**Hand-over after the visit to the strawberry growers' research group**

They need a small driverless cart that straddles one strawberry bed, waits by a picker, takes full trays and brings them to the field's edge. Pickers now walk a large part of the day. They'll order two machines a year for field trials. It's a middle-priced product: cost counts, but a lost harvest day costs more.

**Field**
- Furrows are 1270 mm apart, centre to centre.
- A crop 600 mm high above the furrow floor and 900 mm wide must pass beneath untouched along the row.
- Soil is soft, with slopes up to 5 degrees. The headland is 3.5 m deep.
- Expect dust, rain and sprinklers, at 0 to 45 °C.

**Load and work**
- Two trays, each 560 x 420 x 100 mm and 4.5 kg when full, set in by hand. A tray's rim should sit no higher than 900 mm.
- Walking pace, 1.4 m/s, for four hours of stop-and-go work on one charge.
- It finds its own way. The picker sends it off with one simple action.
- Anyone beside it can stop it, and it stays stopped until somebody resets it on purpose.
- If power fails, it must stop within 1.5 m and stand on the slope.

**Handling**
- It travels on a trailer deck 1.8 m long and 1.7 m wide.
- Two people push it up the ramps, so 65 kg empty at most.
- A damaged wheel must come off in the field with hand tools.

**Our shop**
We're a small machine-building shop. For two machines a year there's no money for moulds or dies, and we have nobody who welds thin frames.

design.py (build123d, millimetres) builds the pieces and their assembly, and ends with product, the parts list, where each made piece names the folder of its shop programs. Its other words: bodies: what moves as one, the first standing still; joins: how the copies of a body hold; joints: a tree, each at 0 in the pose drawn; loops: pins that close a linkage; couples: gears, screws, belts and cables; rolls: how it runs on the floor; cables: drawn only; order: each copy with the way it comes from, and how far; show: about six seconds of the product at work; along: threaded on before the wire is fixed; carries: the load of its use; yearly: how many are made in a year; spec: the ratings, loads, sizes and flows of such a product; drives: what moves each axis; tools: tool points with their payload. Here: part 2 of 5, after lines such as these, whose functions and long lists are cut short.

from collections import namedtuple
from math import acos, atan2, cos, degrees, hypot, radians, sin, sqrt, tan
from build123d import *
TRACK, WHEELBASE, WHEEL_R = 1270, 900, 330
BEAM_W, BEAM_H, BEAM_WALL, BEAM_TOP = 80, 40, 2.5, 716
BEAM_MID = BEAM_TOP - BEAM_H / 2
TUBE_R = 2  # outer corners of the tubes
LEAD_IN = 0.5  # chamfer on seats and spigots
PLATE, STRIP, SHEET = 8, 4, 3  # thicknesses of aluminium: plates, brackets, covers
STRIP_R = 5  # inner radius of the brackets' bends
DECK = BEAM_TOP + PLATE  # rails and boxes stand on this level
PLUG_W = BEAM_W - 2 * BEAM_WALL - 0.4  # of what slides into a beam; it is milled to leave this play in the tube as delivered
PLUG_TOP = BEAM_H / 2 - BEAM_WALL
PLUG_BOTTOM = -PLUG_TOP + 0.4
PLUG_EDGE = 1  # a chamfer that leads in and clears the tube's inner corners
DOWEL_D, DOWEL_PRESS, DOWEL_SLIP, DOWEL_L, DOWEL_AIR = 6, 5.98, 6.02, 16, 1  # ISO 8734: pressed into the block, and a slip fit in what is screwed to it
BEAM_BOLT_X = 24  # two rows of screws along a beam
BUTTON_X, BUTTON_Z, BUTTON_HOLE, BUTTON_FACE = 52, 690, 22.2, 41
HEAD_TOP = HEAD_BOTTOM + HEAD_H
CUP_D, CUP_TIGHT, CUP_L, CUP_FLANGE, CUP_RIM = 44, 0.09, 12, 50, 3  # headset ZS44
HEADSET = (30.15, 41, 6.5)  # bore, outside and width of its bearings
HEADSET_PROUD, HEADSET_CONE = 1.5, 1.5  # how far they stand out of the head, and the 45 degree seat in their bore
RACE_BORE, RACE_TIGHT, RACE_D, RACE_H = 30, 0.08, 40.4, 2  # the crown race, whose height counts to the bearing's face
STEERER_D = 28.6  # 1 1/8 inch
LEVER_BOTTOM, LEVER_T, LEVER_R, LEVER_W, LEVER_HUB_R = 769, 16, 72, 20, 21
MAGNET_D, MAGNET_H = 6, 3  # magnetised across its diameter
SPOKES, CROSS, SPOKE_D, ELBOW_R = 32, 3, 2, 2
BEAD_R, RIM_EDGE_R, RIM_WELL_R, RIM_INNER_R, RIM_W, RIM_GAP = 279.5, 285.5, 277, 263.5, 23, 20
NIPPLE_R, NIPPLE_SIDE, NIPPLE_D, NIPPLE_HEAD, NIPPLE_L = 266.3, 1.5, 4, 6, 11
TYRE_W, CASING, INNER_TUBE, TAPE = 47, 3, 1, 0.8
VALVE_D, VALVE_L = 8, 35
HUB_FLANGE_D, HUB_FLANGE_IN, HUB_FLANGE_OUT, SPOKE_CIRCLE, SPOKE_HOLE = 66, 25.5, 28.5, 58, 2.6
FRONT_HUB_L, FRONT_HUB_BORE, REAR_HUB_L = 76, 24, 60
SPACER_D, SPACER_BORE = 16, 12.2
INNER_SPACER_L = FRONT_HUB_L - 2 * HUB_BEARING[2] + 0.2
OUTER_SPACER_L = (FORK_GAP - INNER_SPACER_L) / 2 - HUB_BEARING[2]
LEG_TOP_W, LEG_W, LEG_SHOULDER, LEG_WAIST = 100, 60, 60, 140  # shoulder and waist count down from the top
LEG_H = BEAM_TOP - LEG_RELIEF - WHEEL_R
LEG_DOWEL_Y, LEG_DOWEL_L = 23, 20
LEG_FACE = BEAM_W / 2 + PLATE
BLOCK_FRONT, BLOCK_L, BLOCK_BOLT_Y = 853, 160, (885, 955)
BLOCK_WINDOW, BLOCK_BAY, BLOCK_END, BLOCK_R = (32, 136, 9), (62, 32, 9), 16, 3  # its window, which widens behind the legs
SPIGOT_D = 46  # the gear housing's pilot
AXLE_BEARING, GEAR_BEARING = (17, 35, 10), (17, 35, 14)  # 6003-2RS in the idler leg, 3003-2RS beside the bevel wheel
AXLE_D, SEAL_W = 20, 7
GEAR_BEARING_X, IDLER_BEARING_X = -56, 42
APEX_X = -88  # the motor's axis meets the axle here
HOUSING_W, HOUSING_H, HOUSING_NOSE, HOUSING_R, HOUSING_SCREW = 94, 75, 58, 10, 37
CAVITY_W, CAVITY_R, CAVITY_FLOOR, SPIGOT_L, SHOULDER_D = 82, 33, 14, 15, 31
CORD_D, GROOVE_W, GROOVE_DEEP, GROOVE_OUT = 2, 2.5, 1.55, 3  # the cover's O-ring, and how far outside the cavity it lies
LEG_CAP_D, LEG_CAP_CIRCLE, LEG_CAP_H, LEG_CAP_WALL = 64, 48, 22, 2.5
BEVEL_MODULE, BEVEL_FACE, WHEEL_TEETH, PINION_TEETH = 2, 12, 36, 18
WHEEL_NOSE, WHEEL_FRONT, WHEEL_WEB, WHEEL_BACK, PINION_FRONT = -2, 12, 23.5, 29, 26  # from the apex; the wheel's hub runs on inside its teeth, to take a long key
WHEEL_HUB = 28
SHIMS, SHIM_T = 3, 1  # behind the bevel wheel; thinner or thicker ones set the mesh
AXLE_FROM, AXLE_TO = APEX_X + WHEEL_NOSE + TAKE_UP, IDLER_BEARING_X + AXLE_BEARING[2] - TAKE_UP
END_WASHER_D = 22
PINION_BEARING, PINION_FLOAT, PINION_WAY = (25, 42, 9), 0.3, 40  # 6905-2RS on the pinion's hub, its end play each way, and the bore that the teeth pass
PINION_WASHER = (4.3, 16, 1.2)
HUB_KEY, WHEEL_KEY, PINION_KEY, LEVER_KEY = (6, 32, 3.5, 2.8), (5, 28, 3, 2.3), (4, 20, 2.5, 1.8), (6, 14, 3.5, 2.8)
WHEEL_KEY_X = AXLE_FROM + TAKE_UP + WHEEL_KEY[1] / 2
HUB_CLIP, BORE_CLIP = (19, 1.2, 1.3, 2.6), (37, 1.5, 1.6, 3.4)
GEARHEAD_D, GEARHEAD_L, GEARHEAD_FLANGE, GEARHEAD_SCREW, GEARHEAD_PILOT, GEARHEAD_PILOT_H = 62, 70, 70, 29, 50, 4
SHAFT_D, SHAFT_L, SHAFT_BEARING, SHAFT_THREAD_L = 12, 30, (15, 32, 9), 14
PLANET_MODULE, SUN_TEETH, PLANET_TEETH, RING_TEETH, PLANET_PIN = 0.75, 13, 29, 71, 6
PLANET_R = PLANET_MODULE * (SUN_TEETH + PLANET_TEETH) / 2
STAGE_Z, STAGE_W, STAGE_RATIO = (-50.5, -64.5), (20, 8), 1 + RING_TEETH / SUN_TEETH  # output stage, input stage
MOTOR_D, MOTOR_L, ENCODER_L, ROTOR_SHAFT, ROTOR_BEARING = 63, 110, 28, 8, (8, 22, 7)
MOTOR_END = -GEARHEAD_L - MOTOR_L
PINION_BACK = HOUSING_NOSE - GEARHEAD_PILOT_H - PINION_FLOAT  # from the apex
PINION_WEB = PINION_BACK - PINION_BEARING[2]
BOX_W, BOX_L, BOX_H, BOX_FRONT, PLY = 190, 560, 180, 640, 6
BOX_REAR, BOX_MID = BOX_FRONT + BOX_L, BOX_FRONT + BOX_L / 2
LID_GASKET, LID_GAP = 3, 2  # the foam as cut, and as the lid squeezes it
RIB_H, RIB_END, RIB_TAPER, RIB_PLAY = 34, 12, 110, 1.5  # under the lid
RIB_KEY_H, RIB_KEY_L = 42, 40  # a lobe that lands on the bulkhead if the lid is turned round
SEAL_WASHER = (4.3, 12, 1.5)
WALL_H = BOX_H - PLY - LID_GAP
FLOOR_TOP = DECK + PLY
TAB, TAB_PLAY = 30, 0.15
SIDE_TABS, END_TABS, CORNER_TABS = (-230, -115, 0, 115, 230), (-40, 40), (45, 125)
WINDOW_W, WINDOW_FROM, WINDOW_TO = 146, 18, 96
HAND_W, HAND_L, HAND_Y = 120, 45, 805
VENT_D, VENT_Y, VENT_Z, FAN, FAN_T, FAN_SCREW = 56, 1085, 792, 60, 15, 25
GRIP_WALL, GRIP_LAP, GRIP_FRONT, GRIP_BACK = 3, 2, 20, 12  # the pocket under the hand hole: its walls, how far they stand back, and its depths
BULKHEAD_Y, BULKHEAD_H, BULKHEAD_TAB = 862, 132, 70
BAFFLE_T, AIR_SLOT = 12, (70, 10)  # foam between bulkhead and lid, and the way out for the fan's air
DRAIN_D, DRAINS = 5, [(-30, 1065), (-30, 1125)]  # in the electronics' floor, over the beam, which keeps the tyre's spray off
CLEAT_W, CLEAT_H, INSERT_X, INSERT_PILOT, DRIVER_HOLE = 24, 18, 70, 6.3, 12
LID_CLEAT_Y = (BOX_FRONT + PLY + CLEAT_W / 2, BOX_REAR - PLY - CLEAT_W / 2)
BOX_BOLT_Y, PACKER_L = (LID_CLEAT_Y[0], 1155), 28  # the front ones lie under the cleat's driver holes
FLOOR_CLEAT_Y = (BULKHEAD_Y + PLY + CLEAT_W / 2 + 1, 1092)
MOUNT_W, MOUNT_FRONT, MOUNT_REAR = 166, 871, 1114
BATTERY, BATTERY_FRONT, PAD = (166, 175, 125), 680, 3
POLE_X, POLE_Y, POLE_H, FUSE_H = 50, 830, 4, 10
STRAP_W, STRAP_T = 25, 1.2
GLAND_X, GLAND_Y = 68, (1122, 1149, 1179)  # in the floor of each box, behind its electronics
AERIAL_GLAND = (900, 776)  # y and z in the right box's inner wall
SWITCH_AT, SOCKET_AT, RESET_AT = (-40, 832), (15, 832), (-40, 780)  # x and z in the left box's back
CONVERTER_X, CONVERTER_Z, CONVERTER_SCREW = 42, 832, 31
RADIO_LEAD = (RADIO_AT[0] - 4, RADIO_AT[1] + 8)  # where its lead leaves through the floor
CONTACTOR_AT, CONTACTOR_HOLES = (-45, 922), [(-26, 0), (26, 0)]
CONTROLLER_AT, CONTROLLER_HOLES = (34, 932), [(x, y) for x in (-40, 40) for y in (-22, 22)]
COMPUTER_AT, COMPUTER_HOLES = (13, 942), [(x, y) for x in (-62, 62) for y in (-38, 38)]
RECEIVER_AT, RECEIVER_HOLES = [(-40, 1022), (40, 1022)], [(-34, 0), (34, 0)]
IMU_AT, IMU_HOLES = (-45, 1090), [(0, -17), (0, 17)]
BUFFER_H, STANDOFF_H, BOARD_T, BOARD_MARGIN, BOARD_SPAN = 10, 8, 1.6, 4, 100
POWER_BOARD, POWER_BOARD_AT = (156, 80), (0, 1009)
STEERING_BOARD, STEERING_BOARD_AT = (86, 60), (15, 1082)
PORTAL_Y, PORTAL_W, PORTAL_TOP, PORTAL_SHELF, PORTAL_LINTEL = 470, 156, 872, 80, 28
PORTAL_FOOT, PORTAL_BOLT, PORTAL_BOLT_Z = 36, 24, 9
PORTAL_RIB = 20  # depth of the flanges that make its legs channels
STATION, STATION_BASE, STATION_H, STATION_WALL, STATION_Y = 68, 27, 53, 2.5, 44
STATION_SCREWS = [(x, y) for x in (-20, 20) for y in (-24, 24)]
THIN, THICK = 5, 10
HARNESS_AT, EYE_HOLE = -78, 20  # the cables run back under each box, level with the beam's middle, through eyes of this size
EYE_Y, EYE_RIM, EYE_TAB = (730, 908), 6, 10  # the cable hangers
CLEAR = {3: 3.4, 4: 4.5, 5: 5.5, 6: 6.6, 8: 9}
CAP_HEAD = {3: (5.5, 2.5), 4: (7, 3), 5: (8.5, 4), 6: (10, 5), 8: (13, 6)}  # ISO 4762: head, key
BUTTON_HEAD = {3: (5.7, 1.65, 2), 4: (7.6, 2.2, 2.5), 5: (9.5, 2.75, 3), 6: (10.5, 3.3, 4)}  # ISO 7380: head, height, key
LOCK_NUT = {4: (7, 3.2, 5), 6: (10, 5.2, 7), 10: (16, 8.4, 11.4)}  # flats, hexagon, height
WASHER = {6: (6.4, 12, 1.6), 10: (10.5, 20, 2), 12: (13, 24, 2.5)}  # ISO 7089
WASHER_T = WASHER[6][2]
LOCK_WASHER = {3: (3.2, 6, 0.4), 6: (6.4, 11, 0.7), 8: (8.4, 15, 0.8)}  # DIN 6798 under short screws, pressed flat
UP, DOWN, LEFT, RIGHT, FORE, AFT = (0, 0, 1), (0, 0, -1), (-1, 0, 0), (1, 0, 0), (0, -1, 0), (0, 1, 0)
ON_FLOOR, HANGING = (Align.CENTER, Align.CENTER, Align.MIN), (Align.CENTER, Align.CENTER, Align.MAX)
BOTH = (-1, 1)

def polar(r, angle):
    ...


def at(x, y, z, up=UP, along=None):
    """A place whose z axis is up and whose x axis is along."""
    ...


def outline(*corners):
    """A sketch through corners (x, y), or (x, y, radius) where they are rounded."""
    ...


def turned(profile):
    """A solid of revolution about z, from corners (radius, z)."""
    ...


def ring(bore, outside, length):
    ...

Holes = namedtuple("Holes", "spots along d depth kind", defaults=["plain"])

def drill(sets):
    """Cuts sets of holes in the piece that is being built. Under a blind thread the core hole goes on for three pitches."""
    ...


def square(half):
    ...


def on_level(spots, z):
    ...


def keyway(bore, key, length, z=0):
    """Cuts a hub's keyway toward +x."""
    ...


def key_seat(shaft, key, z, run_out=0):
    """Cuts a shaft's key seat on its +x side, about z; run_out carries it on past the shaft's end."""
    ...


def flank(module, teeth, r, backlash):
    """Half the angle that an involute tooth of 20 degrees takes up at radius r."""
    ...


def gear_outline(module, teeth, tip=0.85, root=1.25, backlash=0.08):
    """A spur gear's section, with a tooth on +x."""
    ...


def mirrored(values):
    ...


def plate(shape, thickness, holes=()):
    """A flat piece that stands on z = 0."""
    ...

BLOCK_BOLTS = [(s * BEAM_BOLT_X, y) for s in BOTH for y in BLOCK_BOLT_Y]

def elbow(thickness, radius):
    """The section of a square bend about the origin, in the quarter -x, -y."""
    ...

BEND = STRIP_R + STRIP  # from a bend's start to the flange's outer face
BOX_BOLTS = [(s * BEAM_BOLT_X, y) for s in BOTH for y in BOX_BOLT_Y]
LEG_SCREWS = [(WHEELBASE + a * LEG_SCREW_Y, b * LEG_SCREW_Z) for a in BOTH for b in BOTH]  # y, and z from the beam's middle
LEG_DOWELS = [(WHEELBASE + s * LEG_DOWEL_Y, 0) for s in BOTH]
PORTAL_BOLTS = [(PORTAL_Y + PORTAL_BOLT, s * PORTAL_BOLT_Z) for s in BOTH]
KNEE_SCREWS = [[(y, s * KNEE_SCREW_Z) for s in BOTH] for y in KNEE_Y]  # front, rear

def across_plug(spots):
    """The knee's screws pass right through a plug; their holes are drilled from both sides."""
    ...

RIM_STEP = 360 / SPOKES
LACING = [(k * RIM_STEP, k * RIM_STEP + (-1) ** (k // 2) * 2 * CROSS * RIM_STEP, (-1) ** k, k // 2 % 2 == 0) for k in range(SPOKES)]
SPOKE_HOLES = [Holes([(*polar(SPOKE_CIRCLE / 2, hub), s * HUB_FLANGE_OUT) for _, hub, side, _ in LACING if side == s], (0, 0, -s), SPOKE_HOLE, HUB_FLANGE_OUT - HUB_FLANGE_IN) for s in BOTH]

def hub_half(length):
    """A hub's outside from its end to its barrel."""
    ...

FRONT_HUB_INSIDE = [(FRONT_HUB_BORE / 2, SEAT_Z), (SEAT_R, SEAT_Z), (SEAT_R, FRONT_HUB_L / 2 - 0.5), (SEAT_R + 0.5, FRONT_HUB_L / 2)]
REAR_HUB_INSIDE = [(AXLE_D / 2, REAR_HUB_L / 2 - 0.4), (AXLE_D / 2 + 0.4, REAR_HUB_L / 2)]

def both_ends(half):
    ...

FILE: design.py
def make_front_hub():
    with BuildPart() as piece:
        add(turned(both_ends(FRONT_HUB_INSIDE + hub_half(FRONT_HUB_L))))
        drill(SPOKE_HOLES)
    return piece.part


def make_rear_hub():
    with BuildPart() as piece:
        add(turned(both_ends(REAR_HUB_INSIDE + hub_half(REAR_HUB_L))))
        keyway(AXLE_D, HUB_KEY, REAR_HUB_L, -REAR_HUB_L / 2)
        drill(SPOKE_HOLES)
    return piece.part


def make_inner_spacer():
    return ring(SPACER_BORE, SPACER_D, INNER_SPACER_L)


def make_outer_spacer():
    return ring(SPACER_BORE, SPACER_D, OUTER_SPACER_L)


# ================================================================ Rear legs and final drive

BLOCK_MID = BLOCK_FRONT + BLOCK_L / 2
BLOCK_TOP_HOLES = [Holes([(x, y - BLOCK_MID, PLUG_TOP) for x, y in BLOCK_BOLTS], DOWN, 6, 17, "tapped")]
BLOCK_SIDE_HOLES = [Holes([(s * PLUG_W / 2, y - BLOCK_MID, z) for y, z in LEG_SCREWS], (-s, 0, 0), 8, 16, "tapped") for s in BOTH]
BLOCK_DOWEL_HOLES = [Holes([(s * PLUG_W / 2, y - BLOCK_MID, z) for y, z in LEG_DOWELS], (-s, 0, 0), DOWEL_PRESS, PLUG_W / 2 - LEG_FACE + LEG_DOWEL_L + DOWEL_AIR, "reamed") for s in BOTH]
BLOCK_CROSS_HOLES = across_plug([(y - BLOCK_MID, z) for y, z in KNEE_SCREWS[1]])


def block_window(size):
    with BuildSketch() as flat:
        with Locations((0, (BLOCK_L - size[1]) / 2 - BLOCK_END)):
            RectangleRounded(*size)
    return flat.sketch


def make_leg_block():
    """Slides into the beam and takes the dowels and screws of both legs and the screws of the rear track plate; its rear bar backs the knee."""
    with BuildPart() as piece:
        with BuildSketch(Plane.XY.offset(PLUG_BOTTOM)):
            RectangleRounded(PLUG_W, BLOCK_L, BLOCK_R)
            add([block_window(BLOCK_WINDOW), block_window(BLOCK_BAY)], mode=Mode.SUBTRACT)
        extrude(amount=PLUG_TOP - PLUG_BOTTOM)
        chamfer([edge for face in piece.faces().filter_by(Axis.Z) for edge in face.outer_wire().edges()], PLUG_EDGE)
        drill(BLOCK_TOP_HOLES + BLOCK_SIDE_HOLES + BLOCK_DOWEL_HOLES + BLOCK_CROSS_HOLES)
    return piece.part


LEG_CAP_SCREWS = [polar(LEG_CAP_CIRCLE / 2, 45 + 90 * k) for k in range(4)]
LEG_TOP_HOLES = Holes([(y - WHEELBASE, BEAM_MID - WHEEL_R + z, PLATE) for y, z in LEG_SCREWS], DOWN, CLEAR[8], PLATE)
LEG_DOWEL_HOLES = Holes([(y - WHEELBASE, BEAM_MID - WHEEL_R + z, PLATE) for y, z in LEG_DOWELS], DOWN, DOWEL_SLIP, PLATE, "reamed")
DRIVE_LEG_HOLES = [LEG_TOP_HOLES, LEG_DOWEL_HOLES, Holes(on_level(square(HOUSING_SCREW), PLATE), DOWN, CLEAR[6], PLATE)]
IDLER_LEG_HOLES = [LEG_TOP_HOLES, LEG_DOWEL_HOLES, Holes(on_level(LEG_CAP_SCREWS, PLATE), DOWN, 5, PLATE, "tapped through")]


def leg_shape(foot, corner):
    """A rear leg about its axle, with a foot of that width."""
    half = [(foot / 2, -foot / 2, corner), (foot / 2, foot / 2, 20), (LEG_W / 2, foot / 2 + 45, 60), (LEG_W / 2, LEG_H - LEG_WAIST, 60), (LEG_TOP_W / 2, LEG_H - LEG_SHOULDER, 20), (LEG_TOP_W / 2, LEG_H, 4)]
    return outline(*half, *[(-x, y, r) for x, y, r in half[::-1]])


DRIVE_FOOT, IDLER_FOOT = (HOUSING_W, HOUSING_R), (LEG_CAP_D + 2, LEG_CAP_D / 2)
IDLER_SEAT = LEG_FACE - IDLER_BEARING_X  # depth of the bearing's seat


def make_drive_leg():
    with BuildPart() as piece:
        extrude(leg_shape(*DRIVE_FOOT), amount=PLATE, dir=UP)
        Hole(SPIGOT_D / 2)
        drill(DRIVE_LEG_HOLES)
    return piece.part


def make_idler_leg():
    """Its bearing is held both ways, so that the two legs share side loads; they give enough to take up the axle's tolerance."""
    with BuildPart() as piece:
        extrude(leg_shape(*IDLER_FOOT), amount=PLATE, dir=UP)
        Hole(SHOULDER_D / 2)
        drill([Holes([(0, 0, PLATE)], DOWN, AXLE_BEARING[1], IDLER_SEAT), *IDLER_LEG_HOLES])
    return piece.part


# The housing lies on the leg with z = 0; its +z points away from the wheel and its +x toward the motor.
APEX_Z, BEARING_TOP = -APEX_X - LEG_FACE, -GEAR_BEARING_X - LEG_FACE
BEARING_FLOOR, SEAL_FLOOR = BEARING_TOP - GEAR_BEARING[2], SEAL_W - SPIGOT_L
COVER_HOLES = [Holes(on_level(square(HOUSING_SCREW), HOUSING_H), DOWN, 5, 15, "tapped")]
HOUSING_FOOT_HOLES = [Holes(on_level(square(HOUSING_SCREW), 0), UP, 6, 15, "tapped")]
MOTOR_HOLES = [Holes([(HOUSING_NOSE, y, APEX_Z + z) for y, z in square(GEARHEAD_SCREW)], LEFT, 5, 10, "tapped")]
# Steps of the bore in the nose, with their depths: the pinion's way, its bearing's seat, and the gear motor's seat
NOSE_BORES = [Holes([(HOUSING_NOSE, 0, APEX_Z)], LEFT, d, depth)
              for d, depth in ((PINION_WAY, HOUSING_NOSE - 28), (PINION_BEARING[1], HOUSING_NOSE - PINION_WEB + PINION_FLOAT), (GEARHEAD_PILOT, GEARHEAD_PILOT_H + 0.5))]


def housing_shape():
    r = HOUSING_W / 2
    return outline((-r, -r, HOUSING_R), (r, -r), (HOUSING_NOSE, 11 - r), (HOUSING_NOSE, r - 11), (r, r), (-r, r, HOUSING_R))


def round_cavity(out):
    with BuildSketch() as flat:
        RectangleRounded(CAVITY_W + 2 * out, CAVITY_W + 2 * out, CAVITY_R + out)
    return flat.sketch


def make_gear_housing():
    """Holds the axle's double-row bearing and its seal, the bevel pair in its grease, the pinion's bearing, and the gear motor."""
    seat = AXLE_BEARING[1]
    with BuildPart() as piece:
        extrude(housing_shape(), amount=HOUSING_H, dir=UP)
        Cylinder(SPIGOT_D / 2 - 0.02, SPIGOT_L, align=HANGING)
        with BuildSketch(Plane.XY.offset(CAVITY_FLOOR)):
            add(round_cavity(0))
        extrude(amount=HOUSING_H, mode=Mode.SUBTRACT)
        with BuildSketch(Plane.XY.offset(HOUSING_H)):
            add(round_cavity(GROOVE_OUT + GROOVE_W / 2))
            add(round_cavity(GROOVE_OUT - GROOVE_W / 2), mode=Mode.SUBTRACT)
        extrude(amount=-GROOVE_DEEP, mode=Mode.SUBTRACT)
        drill([Holes([(0, 0, CAVITY_FLOOR)], DOWN, seat, CAVITY_FLOOR - BEARING_FLOOR),
               Holes([(0, 0, BEARING_TOP)], UP, BORE_CLIP[0], BORE_CLIP[2]), Holes([(0, 0, -SPIGOT_L)], UP, seat, SEAL_FLOOR + SPIGOT_L),
               Holes([(0, 0, -SPIGOT_L)], UP, SHOULDER_D, SPIGOT_L), *NOSE_BORES])
        mouths = [(-SPIGOT_L, SPIGOT_D / 2), (-SPIGOT_L, seat / 2), (CAVITY_FLOOR, seat / 2)]
        chamfer([e for e in piece.edges().filter_by(GeomType.CIRCLE) for z, r in mouths if abs(e.arc_center.Z - z) + abs(e.radius - r) < 0.1], LEAD_IN)
        drill(COVER_HOLES + HOUSING_FOOT_HOLES + MOTOR_HOLES)
    return piece.part


def make_gear_cover():
    return plate(housing_shape(), SHEET, [Holes(on_level(square(HOUSING_SCREW), SHEET), DOWN, CLEAR[5], SHEET)])


# The bearing cap lies on the idler leg with z = 0; the part of the bearing that stands proud centres it.
LEG_CAP_SEAT_R, LEG_CAP_SEAT = AXLE_BEARING[1] / 2 + 0.02, AXLE_BEARING[2] - IDLER_SEAT
LEG_CAP_BACK = [(LEG_CAP_D / 2, PLATE - 0.6), (LEG_CAP_D / 2 - 0.6, PLATE), (19, PLATE), (18, LEG_CAP_H)]
LEG_CAP_BORE = [(LEG_CAP_SEAT_R + LEAD_IN, 0), (LEG_CAP_SEAT_R, LEAD_IN), (LEG_CAP_SEAT_R, LEG_CAP_SEAT), (SHOULDER_D / 2, LEG_CAP_SEAT), (SHOULDER_D / 2, LEG_CAP_H - LEG_CAP_WALL)]
LEG_CAP_HOLES = [Holes(on_level(LEG_CAP_SCREWS, 0), UP, CLEAR[5], PLATE)]


def make_bearing_cap():
    with BuildPart() as piece:
        add(turned([(LEG_CAP_D / 2, 0), *LEG_CAP_BACK, (0, LEG_CAP_H), (0, LEG_CAP_H - LEG_CAP_WALL), *LEG_CAP_BORE[::-1]]))
        drill(LEG_CAP_HOLES)
    return piece.part


# The axle's z is the module's x. The gear bearing's journal is k6. The hub, the bevel wheel and the idler's bearing slide on (g6), so that a wheel comes off with hand tools.
JOURNAL_R, SLIDE_R, MIDDLE_R = AXLE_BEARING[0] / 2 + 0.005, AXLE_BEARING[0] / 2 - 0.006, AXLE_D / 2 - 0.01
SHOULDER_X = GEAR_BEARING_X + GEAR_BEARING[2]
AXLE_GEAR_END = [(SLIDE_R - 0.6, AXLE_FROM), (SLIDE_R, AXLE_FROM + 0.6), (SLIDE_R, GEAR_BEARING_X - 1), (JOURNAL_R, GEAR_BEARING_X - 0.5), (JOURNAL_R, SHOULDER_X),
                 (MIDDLE_R - 0.4, SHOULDER_X), (MIDDLE_R, SHOULDER_X + 1.2)]
AXLE_IDLER_END = [(MIDDLE_R, IDLER_BEARING_X - 0.4), (MIDDLE_R - 0.4, IDLER_BEARING_X), (SLIDE_R, IDLER_BEARING_X), (SLIDE_R, AXLE_TO - 0.6), (SLIDE_R - 0.6, AXLE_TO)]
AXLE_GROOVES = [(HUB_CLIP, -REAR_HUB_L / 2 - HUB_CLIP[2] - 0.05), (HUB_CLIP, REAR_HUB_L / 2 + 0.05)]
AXLE_HOLES = [Holes([(0, 0, end)], way, 6, 16, "tapped") for end, way in ((AXLE_FROM, UP), (AXLE_TO, DOWN))]


def make_rear_axle():
    """Of 420 bar as sold, quenched and tempered. At the drive's peak the bevel wheel's key presses with 78 MPa on its seat and 86 on the wheel."""
    with BuildPart() as piece:
        add(turned([(0, AXLE_FROM), *AXLE_GEAR_END, *AXLE_IDLER_END, (0, AXLE_TO)]))
        for clip, z in AXLE_GROOVES:
            add(Pos(0, 0, z) * ring(clip[0], 2 * AXLE_D, clip[2]), mode=Mode.SUBTRACT)
        key_seat(AXLE_D, HUB_KEY, 0)
        key_seat(AXLE_BEARING[0], WHEEL_KEY, WHEEL_KEY_X, run_out=-WHEEL_KEY[0])
        drill(AXLE_HOLES)
    return piece.part


def make_end_washer():
    """Thick, so that its screw stretches enough to stay tight."""
    return ring(CLEAR[6], END_WASHER_D, PLATE)


# ================================================================ Boxes

def tabbed(width, depth, tabs_x=(), tabs_y=()):
    """A panel that fits between walls, with tabs through those at +-x (their y) and at +-y (their x)."""
    with BuildSketch() as flat:
        Rectangle(width, depth)
        for y in tabs_x:
            with Locations((0, y)):
                Rectangle(width + 2 * PLY, TAB - TAB_PLAY)
        for x in tabs_y:
            with Locations((x, 0)):
                Rectangle(TAB - TAB_PLAY, depth + 2 * PLY)
    return flat.sketch


def with_holes(shape, rounds=(), slots=()):
    """A sketch less round holes (x, y, d) and rectangles (x, y, w, h) or (x, y, w, h, corner)."""
    with BuildSketch() as flat:
        add(shape)
        for x, y, d in rounds:
            with Locations((x, y)):
                Circle(d / 2, mode=Mode.SUBTRACT)
        for x, y, w, h, *corner in slots:
            with Locations((x, y)):
                RectangleRounded(w, h, corner[0], mode=Mode.SUBTRACT) if corner else Rectangle(w, h, mode=Mode.SUBTRACT)
    return flat.sketch


INNER_W, INNER_L = BOX_W - 2 * PLY, BOX_L - 2 * PLY
STRAP_Y = (BATTERY_FRONT - STRAP_T / 2, BATTERY_FRONT + BATTERY[1] + STRAP_T / 2)


MOTOR_GLANDS = [(-GLAND_X, GLAND_Y[1]), (GLAND_X, GLAND_Y[0])]  # in the left box: of the left motor and of the right one


def triple_glands(side):
    """One for the cables that come back under the box, and two for those that cross to the other box."""
    return [(-GLAND_X, GLAND_Y[0])] + [(-side * GLAND_X, y) for y in GLAND_Y[1:]]


def floor_shape(side, own_holes):
    rounds = [(*spot, d) for spots, d in ((BOX_BOLTS, CLEAR[6]), (BLOCK_BOLTS, 13), (triple_glands(side), 20.2), (DRAINS, DRAIN_D), own_holes) for spot in spots]
    slots = [(0, y, STRAP_W + 2, PLY) for y in STRAP_Y] + [(x, BULKHEAD_Y + PLY / 2, TAB, PLY + TAB_PLAY) for x in mirrored([55])] + [(HARNESS_AT, y, EYE_TAB, PLY + TAB_PLAY) for y in EYE_Y]
    return with_holes(Pos(0, BOX_MID) * tabbed(INNER_W, INNER_L, SIDE_TABS, END_TABS), rounds, slots)


def make_left_floor():
    return plate(floor_shape(-1, (MOTOR_GLANDS, 16.2)), PLY)


def make_right_floor():
    return plate(floor_shape(1, ([RADIO_LEAD], THIN + 1)), PLY)


def make_cable_hanger():
    """Glued into the floor from below, it carries the cables past the battery on the outside."""
    r, floor, tab = EYE_HOLE / 2 + EYE_RIM, DECK - BEAM_MID, (EYE_TAB - TAB_PLAY) / 2
    with BuildPart() as piece:
        with BuildSketch():
            add(outline((-r, 0), (r, 0), (r, floor), (tab, floor), (tab, floor + PLY), (-tab, floor + PLY), (-tab, floor), (-r, floor)))
            Circle(r)
            Circle(EYE_HOLE / 2, mode=Mode.SUBTRACT)
        extrude(amount=PLY)
    return piece.part


def side_shape(rounds=()):
    """A long wall: x is the module's y, and y counts up from the box's underside."""
    slots = [(BOX_MID + y, 0, TAB, 2 * PLY) for y in SIDE_TABS] + [(y, z, 2 * PLY, TAB) for y in (BOX_FRONT, BOX_REAR) for z in CORNER_TABS]
    slots.append((BULKHEAD_Y + PLY / 2, PLY + BULKHEAD_TAB, PLY + TAB_PLAY, TAB))
    return with_holes(outline((BOX_FRONT, 0), (BOX_REAR, 0), (BOX_REAR, WALL_H), (BOX_FRONT, WALL_H)), rounds, slots)


FAN_SCREWS = [(VENT_Y + y, VENT_Z + z) for y, z in square(FAN_SCREW)]
VENT_HOLES = [(VENT_Y, VENT_Z - DECK, VENT_D)] + [(y, z - DECK, CLEAR[4]) for y, z in FAN_SCREWS]


def make_plain_wall():
    return plate(side_shape(), PLY)


def make_left_vent_wall():
    return plate(side_shape(VENT_HOLES), PLY)


def make_right_vent_wall():
    return plate(side_shape(VENT_HOLES + [(AERIAL_GLAND[0], AERIAL_GLAND[1] - DECK, 20.2)]), PLY)


def end_shape(rounds=(), slots=()):
    blank = Pos(0, WALL_H / 2) * tabbed(INNER_W, WALL_H, [z - WALL_H / 2 for z in CORNER_TABS])
    return with_holes(blank, rounds, [(x, 0, TAB, 2 * PLY) for x in END_TABS] + list(slots))


def make_front_wall():
    return plate(end_shape(slots=[(0, (WINDOW_FROM + WINDOW_TO) / 2, WINDOW_W, WINDOW_TO - WINDOW_FROM, 4)]), PLY)


def make_back_wall():
    return plate(end_shape(), PLY)


def make_switch_wall():
    return plate(end_shape([(x, z - DECK, d) for (x, z), d in ((SWITCH_AT, BUTTON_HOLE), (RESET_AT, BUTTON_HOLE), (SOCKET_AT, 16.2))]), PLY)


CONVERTER_SCREWS = [s * CONVERTER_X + t * CONVERTER_SCREW for s in BOTH for t in BOTH]


def make_bulkhead():
    """Parts the open battery bay from the electronics; only the battery's leads and the fan's air pass through the baffle over it."""
    with BuildPart() as piece:
        with BuildSketch():
            add(Pos(0, BULKHEAD_H / 2) * tabbed(INNER_W, BULKHEAD_H, [BULKHEAD_TAB - BULKHEAD_H / 2]))
            with Locations(*[(x, 0) for x in mirrored([55])]):
                Rectangle(TAB - TAB_PLAY, 2 * PLY)
            with Locations(*[(x, CONVERTER_Z - FLOOR_TOP) for x in CONVERTER_SCREWS]):
                Circle(CLEAR[4] / 2, mode=Mode.SUBTRACT)
        extrude(amount=PLY)
    return piece.part


LID_SCREWS = [(s * INSERT_X, y) for s in BOTH for y in LID_CLEAT_Y]
MOUNT_SCREWS = [(s * INSERT_X, y) for s in BOTH for y in FLOOR_CLEAT_Y]


def make_lid():
    with BuildPart() as piece:
        with BuildSketch():
            with Locations((0, BOX_MID)):
                Rectangle(BOX_W, BOX_L)
            with Locations((0, HAND_Y)):
                RectangleRounded(HAND_W, HAND_L, 12, mode=Mode.SUBTRACT)
            with Locations(*LID_SCREWS):
                Circle(CLEAR[4] / 2, mode=Mode.SUBTRACT)
        extrude(amount=PLY)
    return piece.part


def make_grip_pocket():
    """Glued under the hand hole, whose middle is the origin. Fingers hook under the lid through its open front, and its floor sheds the rain that way, clear of the poles and their leads."""
    x, y = HAND_W / 2 + GRIP_LAP, HAND_L / 2 + GRIP_LAP
    side = outline((-y, 0), (-y, -GRIP_FRONT), (y + GRIP_WALL, -GRIP_BACK), (y + GRIP_WALL, 0))
    with BuildPart() as piece:
        extrude(Plane.YZ * side, amount=x + GRIP_WALL, both=True)
        offset(amount=-GRIP_WALL, openings=[piece.faces().sort_by(Axis.Z)[-1], piece.faces().sort_by(Axis.Y)[0]], kind=Kind.INTERSECTION)
    return piece.part


def make_lid_rib():
    """Glued on edge under the lid, which would else bow off its gasket between the screws."""
    x = INNER_L / 2 - CLEAT_W - RIB_PLAY
    lobe = [(BOX_MID - BULKHEAD_Y - PLY / 2 + s * half, -depth) for s, half, depth in ((-1, RIB_KEY_L, RIB_H), (-1, RIB_KEY_L / 2, RIB_KEY_H), (1, RIB_KEY_L / 2, RIB_KEY_H), (1, RIB_KEY_L, RIB_H))]
    return plate(outline((-x, 0), (-x, -RIB_END), (RIB_TAPER - x, -RIB_H), *lobe, (x - RIB_TAPER, -RIB_H), (x, -RIB_END), (x, 0)), PLY)


BAFFLE_W, BAFFLE_H = INNER_W - 2 * (RIB_PLAY + PLY), BOX_H - 2 * PLY - BULKHEAD_H
# Middle, edge, width and depth of its notches: the minus lead, the plus lead, the air
BAFFLE_NOTCHES = [(-POLE_X, 0, THIN + 1, 10), (POLE_X, 0, THIN + 1, 10 + FUSE_H), (0, BAFFLE_H, *AIR_SLOT)]


def make_air_baffle():
    """Glued under the lid, it shuts the electronics off from the open battery bay. The fan's filtered air leaves close under the lid, behind the grip pocket, and keeps dust from coming in there."""
    with BuildPart() as piece:
        with BuildSketch():
            Rectangle(BAFFLE_W, BAFFLE_H, align=(Align.CENTER, Align.MIN))
            for x, edge, width, depth in BAFFLE_NOTCHES:
                with Locations((x, edge)):
                    RectangleRounded(width, 2 * depth, 2.5, mode=Mode.SUBTRACT)
        extrude(amount=BAFFLE_T)
    return piece.part


def make_lid_gasket():
    with BuildPart() as piece:
        with BuildSketch():
            Rectangle(BOX_W - 2, BOX_L - 2)
            Rectangle(INNER_W, INNER_L, mode=Mode.SUBTRACT)
        extrude(amount=LID_GASKET)
    return piece.part


CLEAT_L = INNER_W - 1
CLEAT_HOLES = [Holes([(s * INSERT_X, 0, 0) for s in BOTH], DOWN, INSERT_PILOT, CLEAT_H), Holes([(s * BEAM_BOLT_X, 0, 0) for s in BOTH], DOWN, DRIVER_HOLE, CLEAT_H)]


def make_cleat():
    with BuildPart() as piece:
        Box(CLEAT_L, CLEAT_W, CLEAT_H, align=HANGING)
        drill(CLEAT_HOLES)
    return piece.part


PACKER_HOLES = [Holes([(s * BEAM_BOLT_X, 0, PLATE) for s in BOTH], DOWN, CLEAR[6], PLATE)]


def packer_shape():
    return outline(*[(x * BEAM_W / 2, y * PACKER_L / 2, 4) for x, y in ((-1, -1), (1, -1), (1, 1), (-1, 1))])


def make_box_packer():
    return plate(packer_shape(), PLATE, PACKER_HOLES)


def make_battery_pad():
    with BuildPart() as piece:
        with BuildSketch():
            RectangleRounded(BATTERY[0] - 6, BATTERY[1] - 6, 8)
        extrude(amount=PAD)
    return piece.part


def about(place, holes):
    return [(place[0] + x, place[1] + y) for x, y in holes]


def board_holes(size):
    """In the corners, and in the middle of long sides."""
    return [(x * (size[0] / 2 - BOARD_MARGIN), y * (size[1] / 2 - BOARD_MARGIN)) for x in ((-1, 0, 1) if size[0] > BOARD_SPAN else BOTH) for y in BOTH]


STEERING_STANDOFFS, POWER_STANDOFFS = about(STEERING_BOARD_AT, board_holes(STEERING_BOARD)), about(POWER_BOARD_AT, board_holes(POWER_BOARD))
POWER_UNIT_SCREWS = about(CONTACTOR_AT, CONTACTOR_HOLES) + about(CONTROLLER_AT, CONTROLLER_HOLES)
SMALL_UNIT_SCREWS = [spot for place in RECEIVER_AT for spot in about(place, RECEIVER_HOLES)] + about(IMU_AT, IMU_HOLES)
BUFFERS = about(COMPUTER_AT, COMPUTER_HOLES)
POWER_PLATE_HOLES = [Holes(on_level(STEERING_STANDOFFS + POWER_STANDOFFS, SHEET), DOWN, 3, SHEET, "tapped through"), Holes(on_level(POWER_UNIT_SCREWS, SHEET), DOWN, CLEAR[4], SHEET)]
COMPUTER_PLATE_HOLES = [Holes(on_level(STEERING_STANDOFFS + SMALL_UNIT_SCREWS + BUFFERS, SHEET), DOWN, 3, SHEET, "tapped through")]


def mount_shape():
    x = MOUNT_W / 2
    return with_holes(outline((-x, MOUNT_FRONT, 4), (x, MOUNT_FRONT, 4), (x, MOUNT_REAR, 4), (-x, MOUNT_REAR, 4)), [(*spot, CLEAR[4]) for spot in MOUNT_SCREWS])


def make_power_plate():
    return plate(mount_shape(), SHEET, POWER_PLATE_HOLES)


def make_computer_plate():
    return plate(mount_shape(), SHEET, COMPUTER_PLATE_HOLES)


def bare_board(size):
    with BuildPart() as piece:
        with BuildSketch():
            Rectangle(*size)
            with Locations(*board_holes(size)):
                Circle(1.6, mode=Mode.SUBTRACT)
        extrude(amount=BOARD_T)
    return piece.part


def make_power_board():
    return bare_board(POWER_BOARD)


def make_steering_board():
    return bare_board(STEERING_BOARD)


# The stop bracket's face lies in x and y, with y up from the beam's underside; its flanges fold back along +z.
PORTAL_H = PORTAL_TOP - BEAM_TOP + BEAM_H
PORTAL_ROOT, PORTAL_EDGE = BEAM_W / 2 + BEND, PORTAL_W / 2 - BEND  # where the bends of the feet and of the ribs begin
PORTAL_FOOT_TOP, PORTAL_RIB_TOP = PORTAL_H - PORTAL_LINTEL - 1.5 * STRIP, PORTAL_H - BEND - STRIP
# Free edges of the flanges. The feet run up the legs' inner sides; the ribs, on the outer sides, carry on past the lintel.
PORTAL_FOOT_EDGE = [(PORTAL_FOOT_TOP, PORTAL_RIB, 4), (BEAM_H, PORTAL_FOOT), (0, PORTAL_FOOT, 4)]
PORTAL_RIB_EDGE = [(PORTAL_RIB_TOP, PORTAL_RIB, 4), (BEAM_H, PORTAL_RIB, 4)]
PORTAL_SHELF_EDGE = [(PORTAL_W / 2, BEND, 3), (PORTAL_W / 2, PORTAL_SHELF, 8), (-PORTAL_W / 2, PORTAL_SHELF, 8), (-PORTAL_W / 2, BEND, 3)]
PORTAL_FOOT_HOLES = [(BEAM_H / 2 + z, PORTAL_BOLT) for _, z in PORTAL_BOLTS]
PORTAL_SHELF_HOLES = [(x, STATION_Y + y) for x, y in STATION_SCREWS]


def portal_face_shape():
    half = [(PORTAL_ROOT, PORTAL_H - PORTAL_LINTEL, STRIP), (PORTAL_ROOT, 0), (PORTAL_EDGE, 0, 8), (PORTAL_EDGE, PORTAL_H - BEND)]
    return outline(*half, *[(-c[0], *c[1:]) for c in half[::-1]])

def make_stop_bracket():
    with BuildPart() as piece:
        extrude(portal_face_shape(), amount=STRIP, dir=UP)
        extrude(Plane.YZ * Pos(PORTAL_H - BEND, BEND) * Rot(0, 0, 90) * elbow(STRIP, STRIP_R), amount=PORTAL_EDGE, both=True)
        extrude(Plane.XZ.offset(-PORTAL_H) * outline(*PORTAL_SHELF_EDGE), amount=STRIP, dir=FORE)
        extrude(Plane.XZ * Pos(PORTAL_ROOT, BEND) * elbow(STRIP, STRIP_R), amount=PORTAL_FOOT_TOP, dir=AFT)
        extrude(Plane.YZ.offset(BEAM_W / 2) * outline((0, BEND), (PORTAL_FOOT_TOP, BEND), *PORTAL_FOOT_EDGE), amount=STRIP, dir=RIGHT)
        extrude(Plane.XZ.offset(-BEAM_H) * Pos(PORTAL_EDGE, BEND) * Rot(0, 0, 90) * elbow(STRIP, STRIP_R), amount=PORTAL_RIB_TOP - BEAM_H, dir=AFT)
        extrude(Plane.YZ.offset(PORTAL_W / 2) * outline((BEAM_H, BEND), (PORTAL_RIB_TOP, BEND), *PORTAL_RIB_EDGE), amount=STRIP, dir=LEFT)
        mirror(about=Plane.YZ)
        drill([Holes([(-PORTAL_ROOT, y, z) for y, z in PORTAL_FOOT_HOLES], RIGHT, CLEAR[6], 2 * PORTAL_ROOT), Holes([(x, PORTAL_H, z) for x, z in PORTAL_SHELF_HOLES], FORE, CLEAR[4], STRIP)])
    return piece.part


# ================================================================ Bought: screws and machine elements

def socket(key, top, depth):
    """Cuts a hexagon socket."""
    with BuildSketch(Plane.XY.offset(top)) as hexagon:
        RegularPolygon(key / 2, 6, major_radius=False)
    extrude(hexagon.sketch, amount=depth, dir=DOWN, mode=Mode.SUBTRACT)


def shank(d, length):
    return [(0, -length), (d * 0.4, -length), (d / 2, d / 10 - length), (d / 2, 0)]


def make_cap_screw(d, length):
    head, key = CAP_HEAD[d]
    with BuildPart() as piece:
        add(turned([*shank(d, length), (head / 2, 0), (head / 2, d * 0.9), (head / 2 - d / 10, d), (0, d)]))
        socket(key, d, d * 0.55)
    return piece.part


def make_button_screw(d, length):
    head, height, key = BUTTON_HEAD[d]
    with BuildPart() as piece:
        add(turned([*shank(d, length), (head / 2, 0), (head / 2, height * 0.2), (head * 0.38, height * 0.8, d / 2), (key * 0.6, height), (0, height)]))
        socket(key, height, height * 0.6)
    return piece.part


def make_set_screw(d, length):
    with BuildPart() as piece:
        add(turned([*shank(d, length), (0, 0)]))
        socket(d / 2, 0, length * 0.4)
    return piece.part


def make_tapping_screw():
    with BuildPart() as piece:
        add(turned([(0, -9.5), (0.3, -9.5), (1.45, -7.2), (1.45, 0), (2.75, 0), (2.75, 1.4), (1.8, 2.4), (0, 2.4)]))
        with Locations(Pos(0, 0, 2.4), Pos(0, 0, 2.4) * Rot(0, 0, 90)):
            Box(3, 0.6, 1.4, align=HANGING, mode=Mode.SUBTRACT)
    return piece.part


SHOULDER_SCREW = {8: (6, 11, 13, 5.5, 4), 12: (10, 16, 18, 8, 6)}  # ISO 7379: thread, its length, head, its height, key


def make_shoulder_screw(d, length):
    thread, reach, head, height, key = SHOULDER_SCREW[d]
    r = d / 2 - 0.015
    with BuildPart() as piece:
        add(turned([*shank(thread, reach), (r, 0), (r, length), (head / 2, length), (head / 2, length + height - 0.6), (head / 2 - 0.6, length + height), (0, length + height)]))
        socket(key, length + height, height * 0.6)
    return piece.part


def hexagon(flats, height, z=0):
    """Adds a hexagon prism."""
    with BuildSketch(Plane.XY.offset(z)) as section:
        RegularPolygon(flats / 2, 6, major_radius=False)
    extrude(section.sketch, amount=height, dir=UP)


def make_lock_nut(d):
    flats, body, height = LOCK_NUT[d]
    with BuildPart() as piece:
        hexagon(flats, body)
        add(turned([(0, body), (flats * 0.47, body), (flats * 0.4, height), (0, height)]))
        Hole(d / 2)
    return piece.part


def make_washer(d):
    return ring(*WASHER[d])


def make_large_washer():
    return ring(6.4, 18, WASHER_T)


def make_sealing_washer():
    return ring(*SEAL_WASHER)


def make_lock_washer(d):
    return ring(*LOCK_WASHER[d])


def make_pinion_washer():
    return ring(*PINION_WASHER)


def make_dowel_pin(d, length):
    r = d / 2 + 0.005  # m6
    return turned([(0, 0), (r - 0.6, 0), (r, 0.6), (r, length - 0.6), (r - 0.6, length), (0, length)])


def make_magnet():
    with BuildPart() as piece:
        Cylinder(MAGNET_D / 2, MAGNET_H, align=ON_FLOOR)
    return piece.part


def make_key(key):
    """Lies along z, with its underside on x = 0."""
    with BuildPart() as piece:
        with BuildSketch(Plane.YZ):
            SlotOverall(key[1] - 0.1, key[0] - 0.02, rotation=90)
        extrude(amount=key[0])
    return piece.part


def make_circlip(clip, in_bore=False):
    groove, thickness, _, width = clip
    way = -1 if in_bore else 1
    with BuildPart() as piece:
        with BuildSketch():
            Circle(groove / 2 + (0 if in_bore else width))
            Circle(groove / 2 - (width if in_bore else 0), mode=Mode.SUBTRACT)
            lugs = [polar(groove / 2 + way * width * 0.8, 180 + s * 19) for s in BOTH]
            with Locations(*lugs):
                Circle(width * 0.7)
            with Locations(*lugs):
                Circle(width * 0.35, mode=Mode.SUBTRACT)
            Rectangle(groove, groove * 0.2, align=(Align.MAX, Align.CENTER), mode=Mode.SUBTRACT)
        extrude(amount=thickness)
    return piece.part


def race_r(size):
    return (size[0] + 0.32 * (size[1] - size[0])) / 2


def make_inner_ring(size):
    return ring(size[0], 2 * race_r(size), size[2])


def make_outer_ring(size):
    """With its balls and seals, which lie a little under the faces."""
    inner, outer, width = race_r(size) + 0.05, size[1] / 2, size[2]
    lip = outer - 0.16 * (size[1] - size[0])
    return turned([(inner, 0.3), (lip, 0.3), (lip, 0), (outer, 0), (outer, width), (lip, width), (lip, width - 0.3), (inner, width - 0.3)])


def make_unit_bearing(size):
    """A ball bearing inside a bought unit, as one ring."""
    return ring(size[0] + 0.04, size[1], size[2])


def make_shaft_seal():
    lip, outer = MIDDLE_R, AXLE_BEARING[1] / 2
    return turned([(lip, 0), (outer, 0), (outer, SEAL_W), (outer - 1.5, SEAL_W), (outer - 1.5, 1.5), (lip + 2.5, 1.5), (lip + 2.5, 6), (lip, 5.5), (lip, 4.5), (lip + 1, 2), (lip, 1)])


def make_cover_o_ring():
    """As it lies on its groove's floor, before the cover squeezes it."""
    with BuildPart() as piece:
        with BuildSketch(Plane.XZ):
            with Locations((CAVITY_W / 2 + GROOVE_OUT, 0)):
                Circle(CORD_D / 2)
        sweep(path=round_cavity(GROOVE_OUT).wire())
    return piece.part


def make_headset_cup():
    """Its flange lies on the head at z = 0, and its spigot points to -z."""
    seat, floor, spigot = HEADSET[1] / 2, HEADSET_PROUD - HEADSET[2], (CUP_D + CUP_TIGHT) / 2
    return turned([(CUP_FLANGE / 2, 0), (CUP_FLANGE / 2, CUP_RIM - 0.4), (seat, CUP_RIM - 0.4), (seat, floor), (18.5, floor), (18.5, -CUP_L), (spigot - 0.5, -CUP_L), (spigot, 0.5 - CUP_L), (spigot, 0)])


CONE_R = HEADSET[0] / 2 + HEADSET_CONE  # of the seat, in the bearing's outer face
HEADSET_TRACK = [(17, 0), (17, 4), (18, 4), (18, HEADSET[2])]  # between the rings, with the shoulder that takes the thrust


def make_headset_inner_ring():
    """Its seat is in the face at +z."""
    bore, width = HEADSET[0] / 2, HEADSET[2]
    return turned([(bore, 0), *HEADSET_TRACK, (CONE_R, width), (bore, width - HEADSET_CONE)])


def make_headset_outer_ring():
    """With its balls and seals."""
    return turned([(HEADSET[1] / 2, 0), (HEADSET[1] / 2, HEADSET[2]), *[(r + 0.05, z - 0.05 * (0 < z < HEADSET[2])) for r, z in HEADSET_TRACK[::-1]]])


def make_crown_race():
    """Its cone centres the lower bearing, and its rim shuts the cup against the tyre's mud."""
    bore, rim = RACE_BORE / 2, RACE_H - 0.5
    return turned([(bore, 0), (RACE_D / 2, 0), (RACE_D / 2, rim), (CONE_R + 0.5, rim), (bore, RACE_H + CONE_R - bore)])


def make_headset_cover():
    """Its cone centres the steerer in the upper bearing, whose face is z = 0, and its rim sheds the rain."""
    bore, rim, top = STEERER_D / 2, CUP_RIM - HEADSET_PROUD, LEVER_BOTTOM - HEAD_TOP - HEADSET_PROUD
    return turned([(bore, -2), (CONE_R - 2, -2), (CONE_R + 0.5, 0.5), (CONE_R + 0.5, rim), (23, rim), (20, top), (bore, top)])


def make_tube_plug(width, height, wall):
    """Its flange lies on the tube's end at z = 0."""
    with BuildPart() as piece:
        with BuildSketch():
            RectangleRounded(width, height, TUBE_R)
        extrude(amount=3)
        chamfer(piece.edges().group_by(Axis.Z)[-1], 1)
        with BuildSketch():
            RectangleRounded(width - 2 * wall, height - 2 * wall, 1)
            Rectangle(width - 2 * wall - 3, height - 2 * wall - 3, mode=Mode.SUBTRACT)
        extrude(amount=-9)
    return piece.part


def make_wood_insert():
    with BuildPart() as piece:
        add(turned([(2, -10), (3, -10), (4, -9), (4, 0), (2, 0)]))
        socket(4.2, 0, 3)
    return piece.part


def make_standoff():
    with BuildPart() as piece:
        hexagon(5.5, STANDOFF_H)
        Cylinder(1.5, 6, align=HANGING)
        drill([Holes([(0, 0, STANDOFF_H)], DOWN, 3, 6)])
    return piece.part


def make_buffer():
    with BuildPart() as piece:
        Cylinder(4, BUFFER_H, align=ON_FLOOR)
        Cylinder(1.5, 6, align=HANGING)
        drill([Holes([(0, 0, BUFFER_H)], DOWN, 3, 5)])
    return piece.part


GLANDS = {16: (19, 22), 20: (24, 25)}  # flats and height, by thread
GLAND_THREAD, GLAND_NUT = 11, 3
TRIPLE_LANES = [polar(3.2, 90 + 120 * k) for k in range(3)]
TWIN_LANES = [(-3, 0), (3, 0)]


def make_gland(size, bore, lanes=((0, 0),)):
    flats, height = GLANDS[size]
    with BuildPart() as piece:
        hexagon(flats, 4)
        hexagon(flats, 9, 7)
        add(turned([(0, -GLAND_THREAD), (size / 2, -GLAND_THREAD), (size / 2, 16), (flats / 2 - 0.5, 16), (flats / 2 - 0.5, height, 2.5), (0, height)]))
        with Locations(*lanes):
            Hole(bore / 2)
    return piece.part


def make_panel_nut(size, flats):
    with BuildPart() as piece:
        hexagon(flats, GLAND_NUT)
        Hole(size / 2)
    return piece.part


# ================================================================ Bought: wheels

SPOKE_RUN = sqrt(NIPPLE_R**2 + (SPOKE_CIRCLE / 2) ** 2 - NIPPLE_R * SPOKE_CIRCLE * cos(radians(2 * CROSS * RIM_STEP)))
ELBOW_Z = {True: HUB_FLANGE_OUT + 2.7, False: HUB_FLANGE_IN - 2.2}
SPOKE_HEAD_Z = {True: HUB_FLANGE_IN, False: HUB_FLANGE_OUT}
SPOKE_THREAD, SPOKE_PITCH, SPOKE_PAST = 13, 0.45, 1


def spoke_way(outer):
    return Vector(SPOKE_RUN, 0, NIPPLE_SIDE - ELBOW_Z[outer]).normalized()


def spoke_tip(outer, back=0):
    return Vector(SPOKE_RUN, 0, NIPPLE_SIDE) + spoke_way(outer) * (SPOKE_PAST - back)


def make_spoke(outer):
    """Hooked through a flange on the z axis, and running toward +x."""
    head = SPOKE_HEAD_Z[outer]
    with BuildPart() as piece:
        with BuildLine():
            FilletPolyline((0, 0, head), (0, 0, ELBOW_Z[outer]), spoke_tip(outer), radius=ELBOW_R)
        with BuildSketch(Plane.XY.offset(head)):
            Circle(SPOKE_D / 2)
        sweep()
        with Locations((0, 0, head)):
            Cylinder(SPOKE_D, 1.2, align=HANGING if outer else ON_FLOOR)
    return piece.part


def spoke_place(rim, hub, side):
    start, end = Vector(*polar(SPOKE_CIRCLE / 2, hub)), Vector(*polar(NIPPLE_R, rim))
    return Plane(start, x_dir=end - start, z_dir=(0, 0, side)).location


def nipple_place(rim, hub, side, outer):
    return spoke_place(rim, hub, side) * Plane((SPOKE_RUN, 0, NIPPLE_SIDE), x_dir=AFT, z_dir=spoke_way(outer)).location


NIPPLES = [nipple_place(*spoke) for spoke in LACING]
VALVE = Rot(0, 0, 90 + RIM_STEP * 1.5) * at(RIM_WELL_R + TAPE + INNER_TUBE, 0, 0, LEFT)


def make_nipple():
    return turned([(SPOKE_D / 2, -NIPPLE_L), (NIPPLE_D / 2, -NIPPLE_L), (NIPPLE_D / 2, 0), (NIPPLE_HEAD / 2, 0), (NIPPLE_HEAD / 2, 2.5), (SPOKE_D / 2, 2.5)])


def make_rim():
    """Double-walled, and drilled in line with the spokes."""
    w, gap = RIM_W / 2, RIM_GAP / 2
    outside = [(RIM_INNER_R, 6), (RIM_INNER_R + 7, w), (RIM_EDGE_R, w), (RIM_EDGE_R, gap), (BEAD_R, gap), (BEAD_R, gap - 3.5), (RIM_WELL_R, gap - 4)]
    chamber = [(RIM_INNER_R + 3.3, 5), (RIM_INNER_R + 7.4, w - 1.1), (RIM_WELL_R - 1, w - 1.1)]
    with BuildPart() as piece:
        add(turned(both_ends(outside)))
        add(turned(both_ends(chamber)), mode=Mode.SUBTRACT)
        with Locations(*NIPPLES):
            Cylinder(NIPPLE_D / 2 + 0.2, 12, mode=Mode.SUBTRACT)
            Cylinder(NIPPLE_HEAD / 2 + 0.5, 15, align=ON_FLOOR, mode=Mode.SUBTRACT)
        with Locations(VALVE):
            Cylinder(VALVE_D / 2 + 0.25, 2 * VALVE_L, mode=Mode.SUBTRACT)
    return piece.part


def make_rim_tape():
    with BuildPart() as piece:
        Cylinder(RIM_WELL_R + TAPE, RIM_GAP - 8)
        Hole(RIM_WELL_R + 0.03)  # over its adhesive
        with Locations(VALVE):
            Cylinder(VALVE_D / 2 + 0.25, 10, mode=Mode.SUBTRACT)
    return piece.part


def air_section(inset, floor):
    """The tyre's section less a thickness all round, from radius floor outward."""
    r, gap = TYRE_W / 2 - inset, RIM_GAP / 2 - inset
    neck = WHEEL_R - TYRE_W / 2 - sqrt(r**2 - gap**2)
    with BuildSketch() as flat:
        with BuildLine():
            Polyline((neck, gap), (floor, gap), (floor, -gap), (neck, -gap))
            ThreePointArc((neck, -gap), (WHEEL_R - inset, 0), (neck, gap))
        make_face()
    return flat.sketch


def make_tyre():
    with BuildPart() as piece:
        with BuildSketch(Plane.XZ):
            add(air_section(0, BEAD_R))
            add(air_section(CASING, BEAD_R - 1), mode=Mode.SUBTRACT)
            with Locations(Pos(WHEEL_R - TYRE_W / 2, 0)):
                with PolarLocations(TYRE_W / 2, 4, -42, 112):  # tread grooves
                    Rectangle(2.4, 2, mode=Mode.SUBTRACT)
        revolve(axis=Axis.Z)
    return piece.part


def make_inner_tube():
    with BuildPart() as piece:
        with BuildSketch(Plane.XZ):
            add(air_section(CASING, BEAD_R))
            add(air_section(CASING + INNER_TUBE, BEAD_R + INNER_TUBE), mode=Mode.SUBTRACT)
        revolve(axis=Axis.Z)
        with Locations(VALVE * Pos(0, 0, -1.2)):
            Cylinder(VALVE_D / 2, VALVE_L, align=ON_FLOOR)
    return piece.part


# ================================================================ Bought: bevel pair and gear motor

def bevel_gear(teeth, mate, front, web, back, hub, phase):
    """Straight teeth on a cone whose apex is the origin, with a hub toward +z."""
    r, h = BEVEL_MODULE * teeth / 2, BEVEL_MODULE * mate / 2
    cone = hypot(r, h)
    toe, spur_r = 1 - BEVEL_FACE / cone, r * cone / h  # the back cone unrolls to a spur gear of that radius
    heel = Plane((r, 0, h), x_dir=(h, 0, -r), z_dir=(r, 0, h))
    radii = [spur_r + k * BEVEL_MODULE for k in (-1.4, 0, 0.9)]
    rise, fall = ([Vector(*polar(q, s * flank(BEVEL_MODULE, 2 * spur_r / BEVEL_MODULE, q, 0.12))) - Vector(spur_r, 0) for q in radii] for s in BOTH)
    with BuildPart() as tooth:
        for size in (1, toe):
            with BuildSketch(Plane(heel.origin * size, heel.x_dir, heel.z_dir)):
                with BuildLine():
                    ThreePointArc(*[p * size for p in rise])
                    Line(rise[2] * size, fall[2] * size)
                    ThreePointArc(*[p * size for p in fall[::-1]])
                    Line(fall[0] * size, rise[0] * size)
                make_face()
        loft(ruled=True)
    root = heel.origin - heel.x_dir * 1.2 * BEVEL_MODULE
    outer, inner = root * 1.01, root * (toe - 0.01)
    with BuildPart() as gear:
        add(turned([(0, front), (inner.X - 1.5, front), (inner.X, inner.Z), (outer.X, outer.Z), (outer.X - 1.5, web), (hub / 2, web), (hub / 2, back), (0, back)]))
        with PolarLocations(0, teeth, phase):
            add(tooth.part)
    return gear.part


def make_bevel_wheel():
    with BuildPart() as piece:
        add(bevel_gear(WHEEL_TEETH, PINION_TEETH, WHEEL_FRONT, WHEEL_WEB, WHEEL_BACK, WHEEL_HUB, 0))
        with Locations((0, 0, WHEEL_NOSE)):
            Cylinder(WHEEL_HUB / 2, WHEEL_WEB - WHEEL_NOSE, align=ON_FLOOR)
        Hole(AXLE_BEARING[0] / 2)
        keyway(AXLE_BEARING[0], WHEEL_KEY, WHEEL_BACK - WHEEL_NOSE, WHEEL_NOSE)
    return piece.part


PINION_HUB = PINION_BEARING[0] + 0.015  # k6


def make_bevel_pinion():
    with BuildPart() as piece:
        add(bevel_gear(PINION_TEETH, WHEEL_TEETH, PINION_FRONT, PINION_WEB, PINION_BACK, PINION_HUB, 180 / PINION_TEETH))
        Hole(SHAFT_D / 2)
        keyway(SHAFT_D, PINION_KEY, PINION_BACK)
    return piece.part


def make_shim():
    return ring(AXLE_BEARING[0] + 0.1, 24, SHIM_T)


# The gear motor's flange face is z = 0; its shaft points to +z, and its cable leaves toward -y.
PLANETS = [polar(PLANET_R, 120 * k) for k in range(3)]
PLANET_PLACES = [[Pos(x, y, z) * Rot(0, 0, 120 * k * (1 + SUN_TEETH / PLANET_TEETH)) for k, (x, y) in enumerate(PLANETS)] for z in STAGE_Z]
SUN_NECK_R = 3.5
SHAFT_BEARING_Z = (-7, -22)
PINION_KEY_Z = HOUSING_NOSE - PINION_BACK + PINION_KEY[1] / 2 + 1
RING_FROM, RING_TO = STAGE_Z[1] - 1.5, -23
MOTOR_PLUG_Z, MOTOR_PLUG_TOP = MOTOR_END - 10, MOTOR_D / 2 + 14
ROTOR_BEARING_Z = (-GEARHEAD_L - 9, MOTOR_END + 2)


def make_gearhead_housing():
    with BuildPart() as piece:
        with BuildSketch():
            RectangleRounded(GEARHEAD_FLANGE, GEARHEAD_FLANGE, 6)
            with Locations(*square(GEARHEAD_SCREW)):
                Circle(CLEAR[5] / 2, mode=Mode.SUBTRACT)
        extrude(amount=-PLATE)
        Cylinder(GEARHEAD_PILOT / 2 - 0.02, GEARHEAD_PILOT_H, align=ON_FLOOR)
        Cylinder(GEARHEAD_D / 2, GEARHEAD_L, align=HANGING)
        extrude(Pos(0, 0, RING_FROM) * gear_outline(PLANET_MODULE, RING_TEETH, 1.2, 0.75, -0.08), amount=RING_TO - RING_FROM, dir=UP, mode=Mode.SUBTRACT)
        drill([Holes([(0, 0, SHAFT_BEARING_Z[0] + SHAFT_BEARING[2])], DOWN, SHAFT_BEARING[1], 30), Holes([(0, 0, RING_FROM)], DOWN, 24, 5),
               Holes([(0, 0, GEARHEAD_PILOT_H)], DOWN, 16, GEARHEAD_PILOT_H), Holes([(0, 0, GEARHEAD_PILOT_H)], DOWN, 36, 1)])
    return piece.part


def carrier(z, pin_from):
    """Adds a planet carrier's disc, from z upward, with its three pins."""
    with Locations((0, 0, z)):
        Cylinder(PLANET_R + PLANET_PIN, 5, align=ON_FLOOR)
    with Locations(*on_level(PLANETS, pin_from)):
        Cylinder(PLANET_PIN / 2, z - pin_from, align=ON_FLOOR)


def make_output_carrier():
    disc, collar = STAGE_Z[0] + STAGE_W[0] + 0.3, HOUSING_NOSE - PINION_BACK
    with BuildPart() as piece:
        carrier(disc, STAGE_Z[0])
        add(turned([(0, disc), (10, disc), (10, SHAFT_BEARING_Z[1]), (SHAFT_BEARING[0] / 2, SHAFT_BEARING_Z[1]), (SHAFT_BEARING[0] / 2, collar), (SHAFT_D / 2, collar),
                    (SHAFT_D / 2, SHAFT_L - 0.5), (SHAFT_D / 2 - 0.5, SHAFT_L), (0, SHAFT_L)]))
        key_seat(SHAFT_D, PINION_KEY, PINION_KEY_Z)
        drill([Holes([(0, 0, disc)], UP, 5.05, 8), Holes([(0, 0, SHAFT_L)], DOWN, 4, SHAFT_THREAD_L)])
    return piece.part


def make_middle_carrier():
    disc = STAGE_Z[1] + STAGE_W[1] + 0.3
    with BuildPart() as piece:
        carrier(disc, STAGE_Z[1])
        extrude(Pos(0, 0, disc + 5) * gear_outline(PLANET_MODULE, SUN_TEETH), amount=STAGE_W[0] + 0.8, dir=UP)
        with Locations((0, 0, STAGE_Z[0])):
            Cylinder(2.5, STAGE_W[0] + 8, align=ON_FLOOR)
    return piece.part


def make_planet(width):
    with BuildPart() as piece:
        extrude(gear_outline(PLANET_MODULE, PLANET_TEETH), amount=width, dir=UP)
        Hole(PLANET_PIN / 2 + 0.025)
    return piece.part


def make_thrust_washer():
    return ring(16, 49, 1.2)
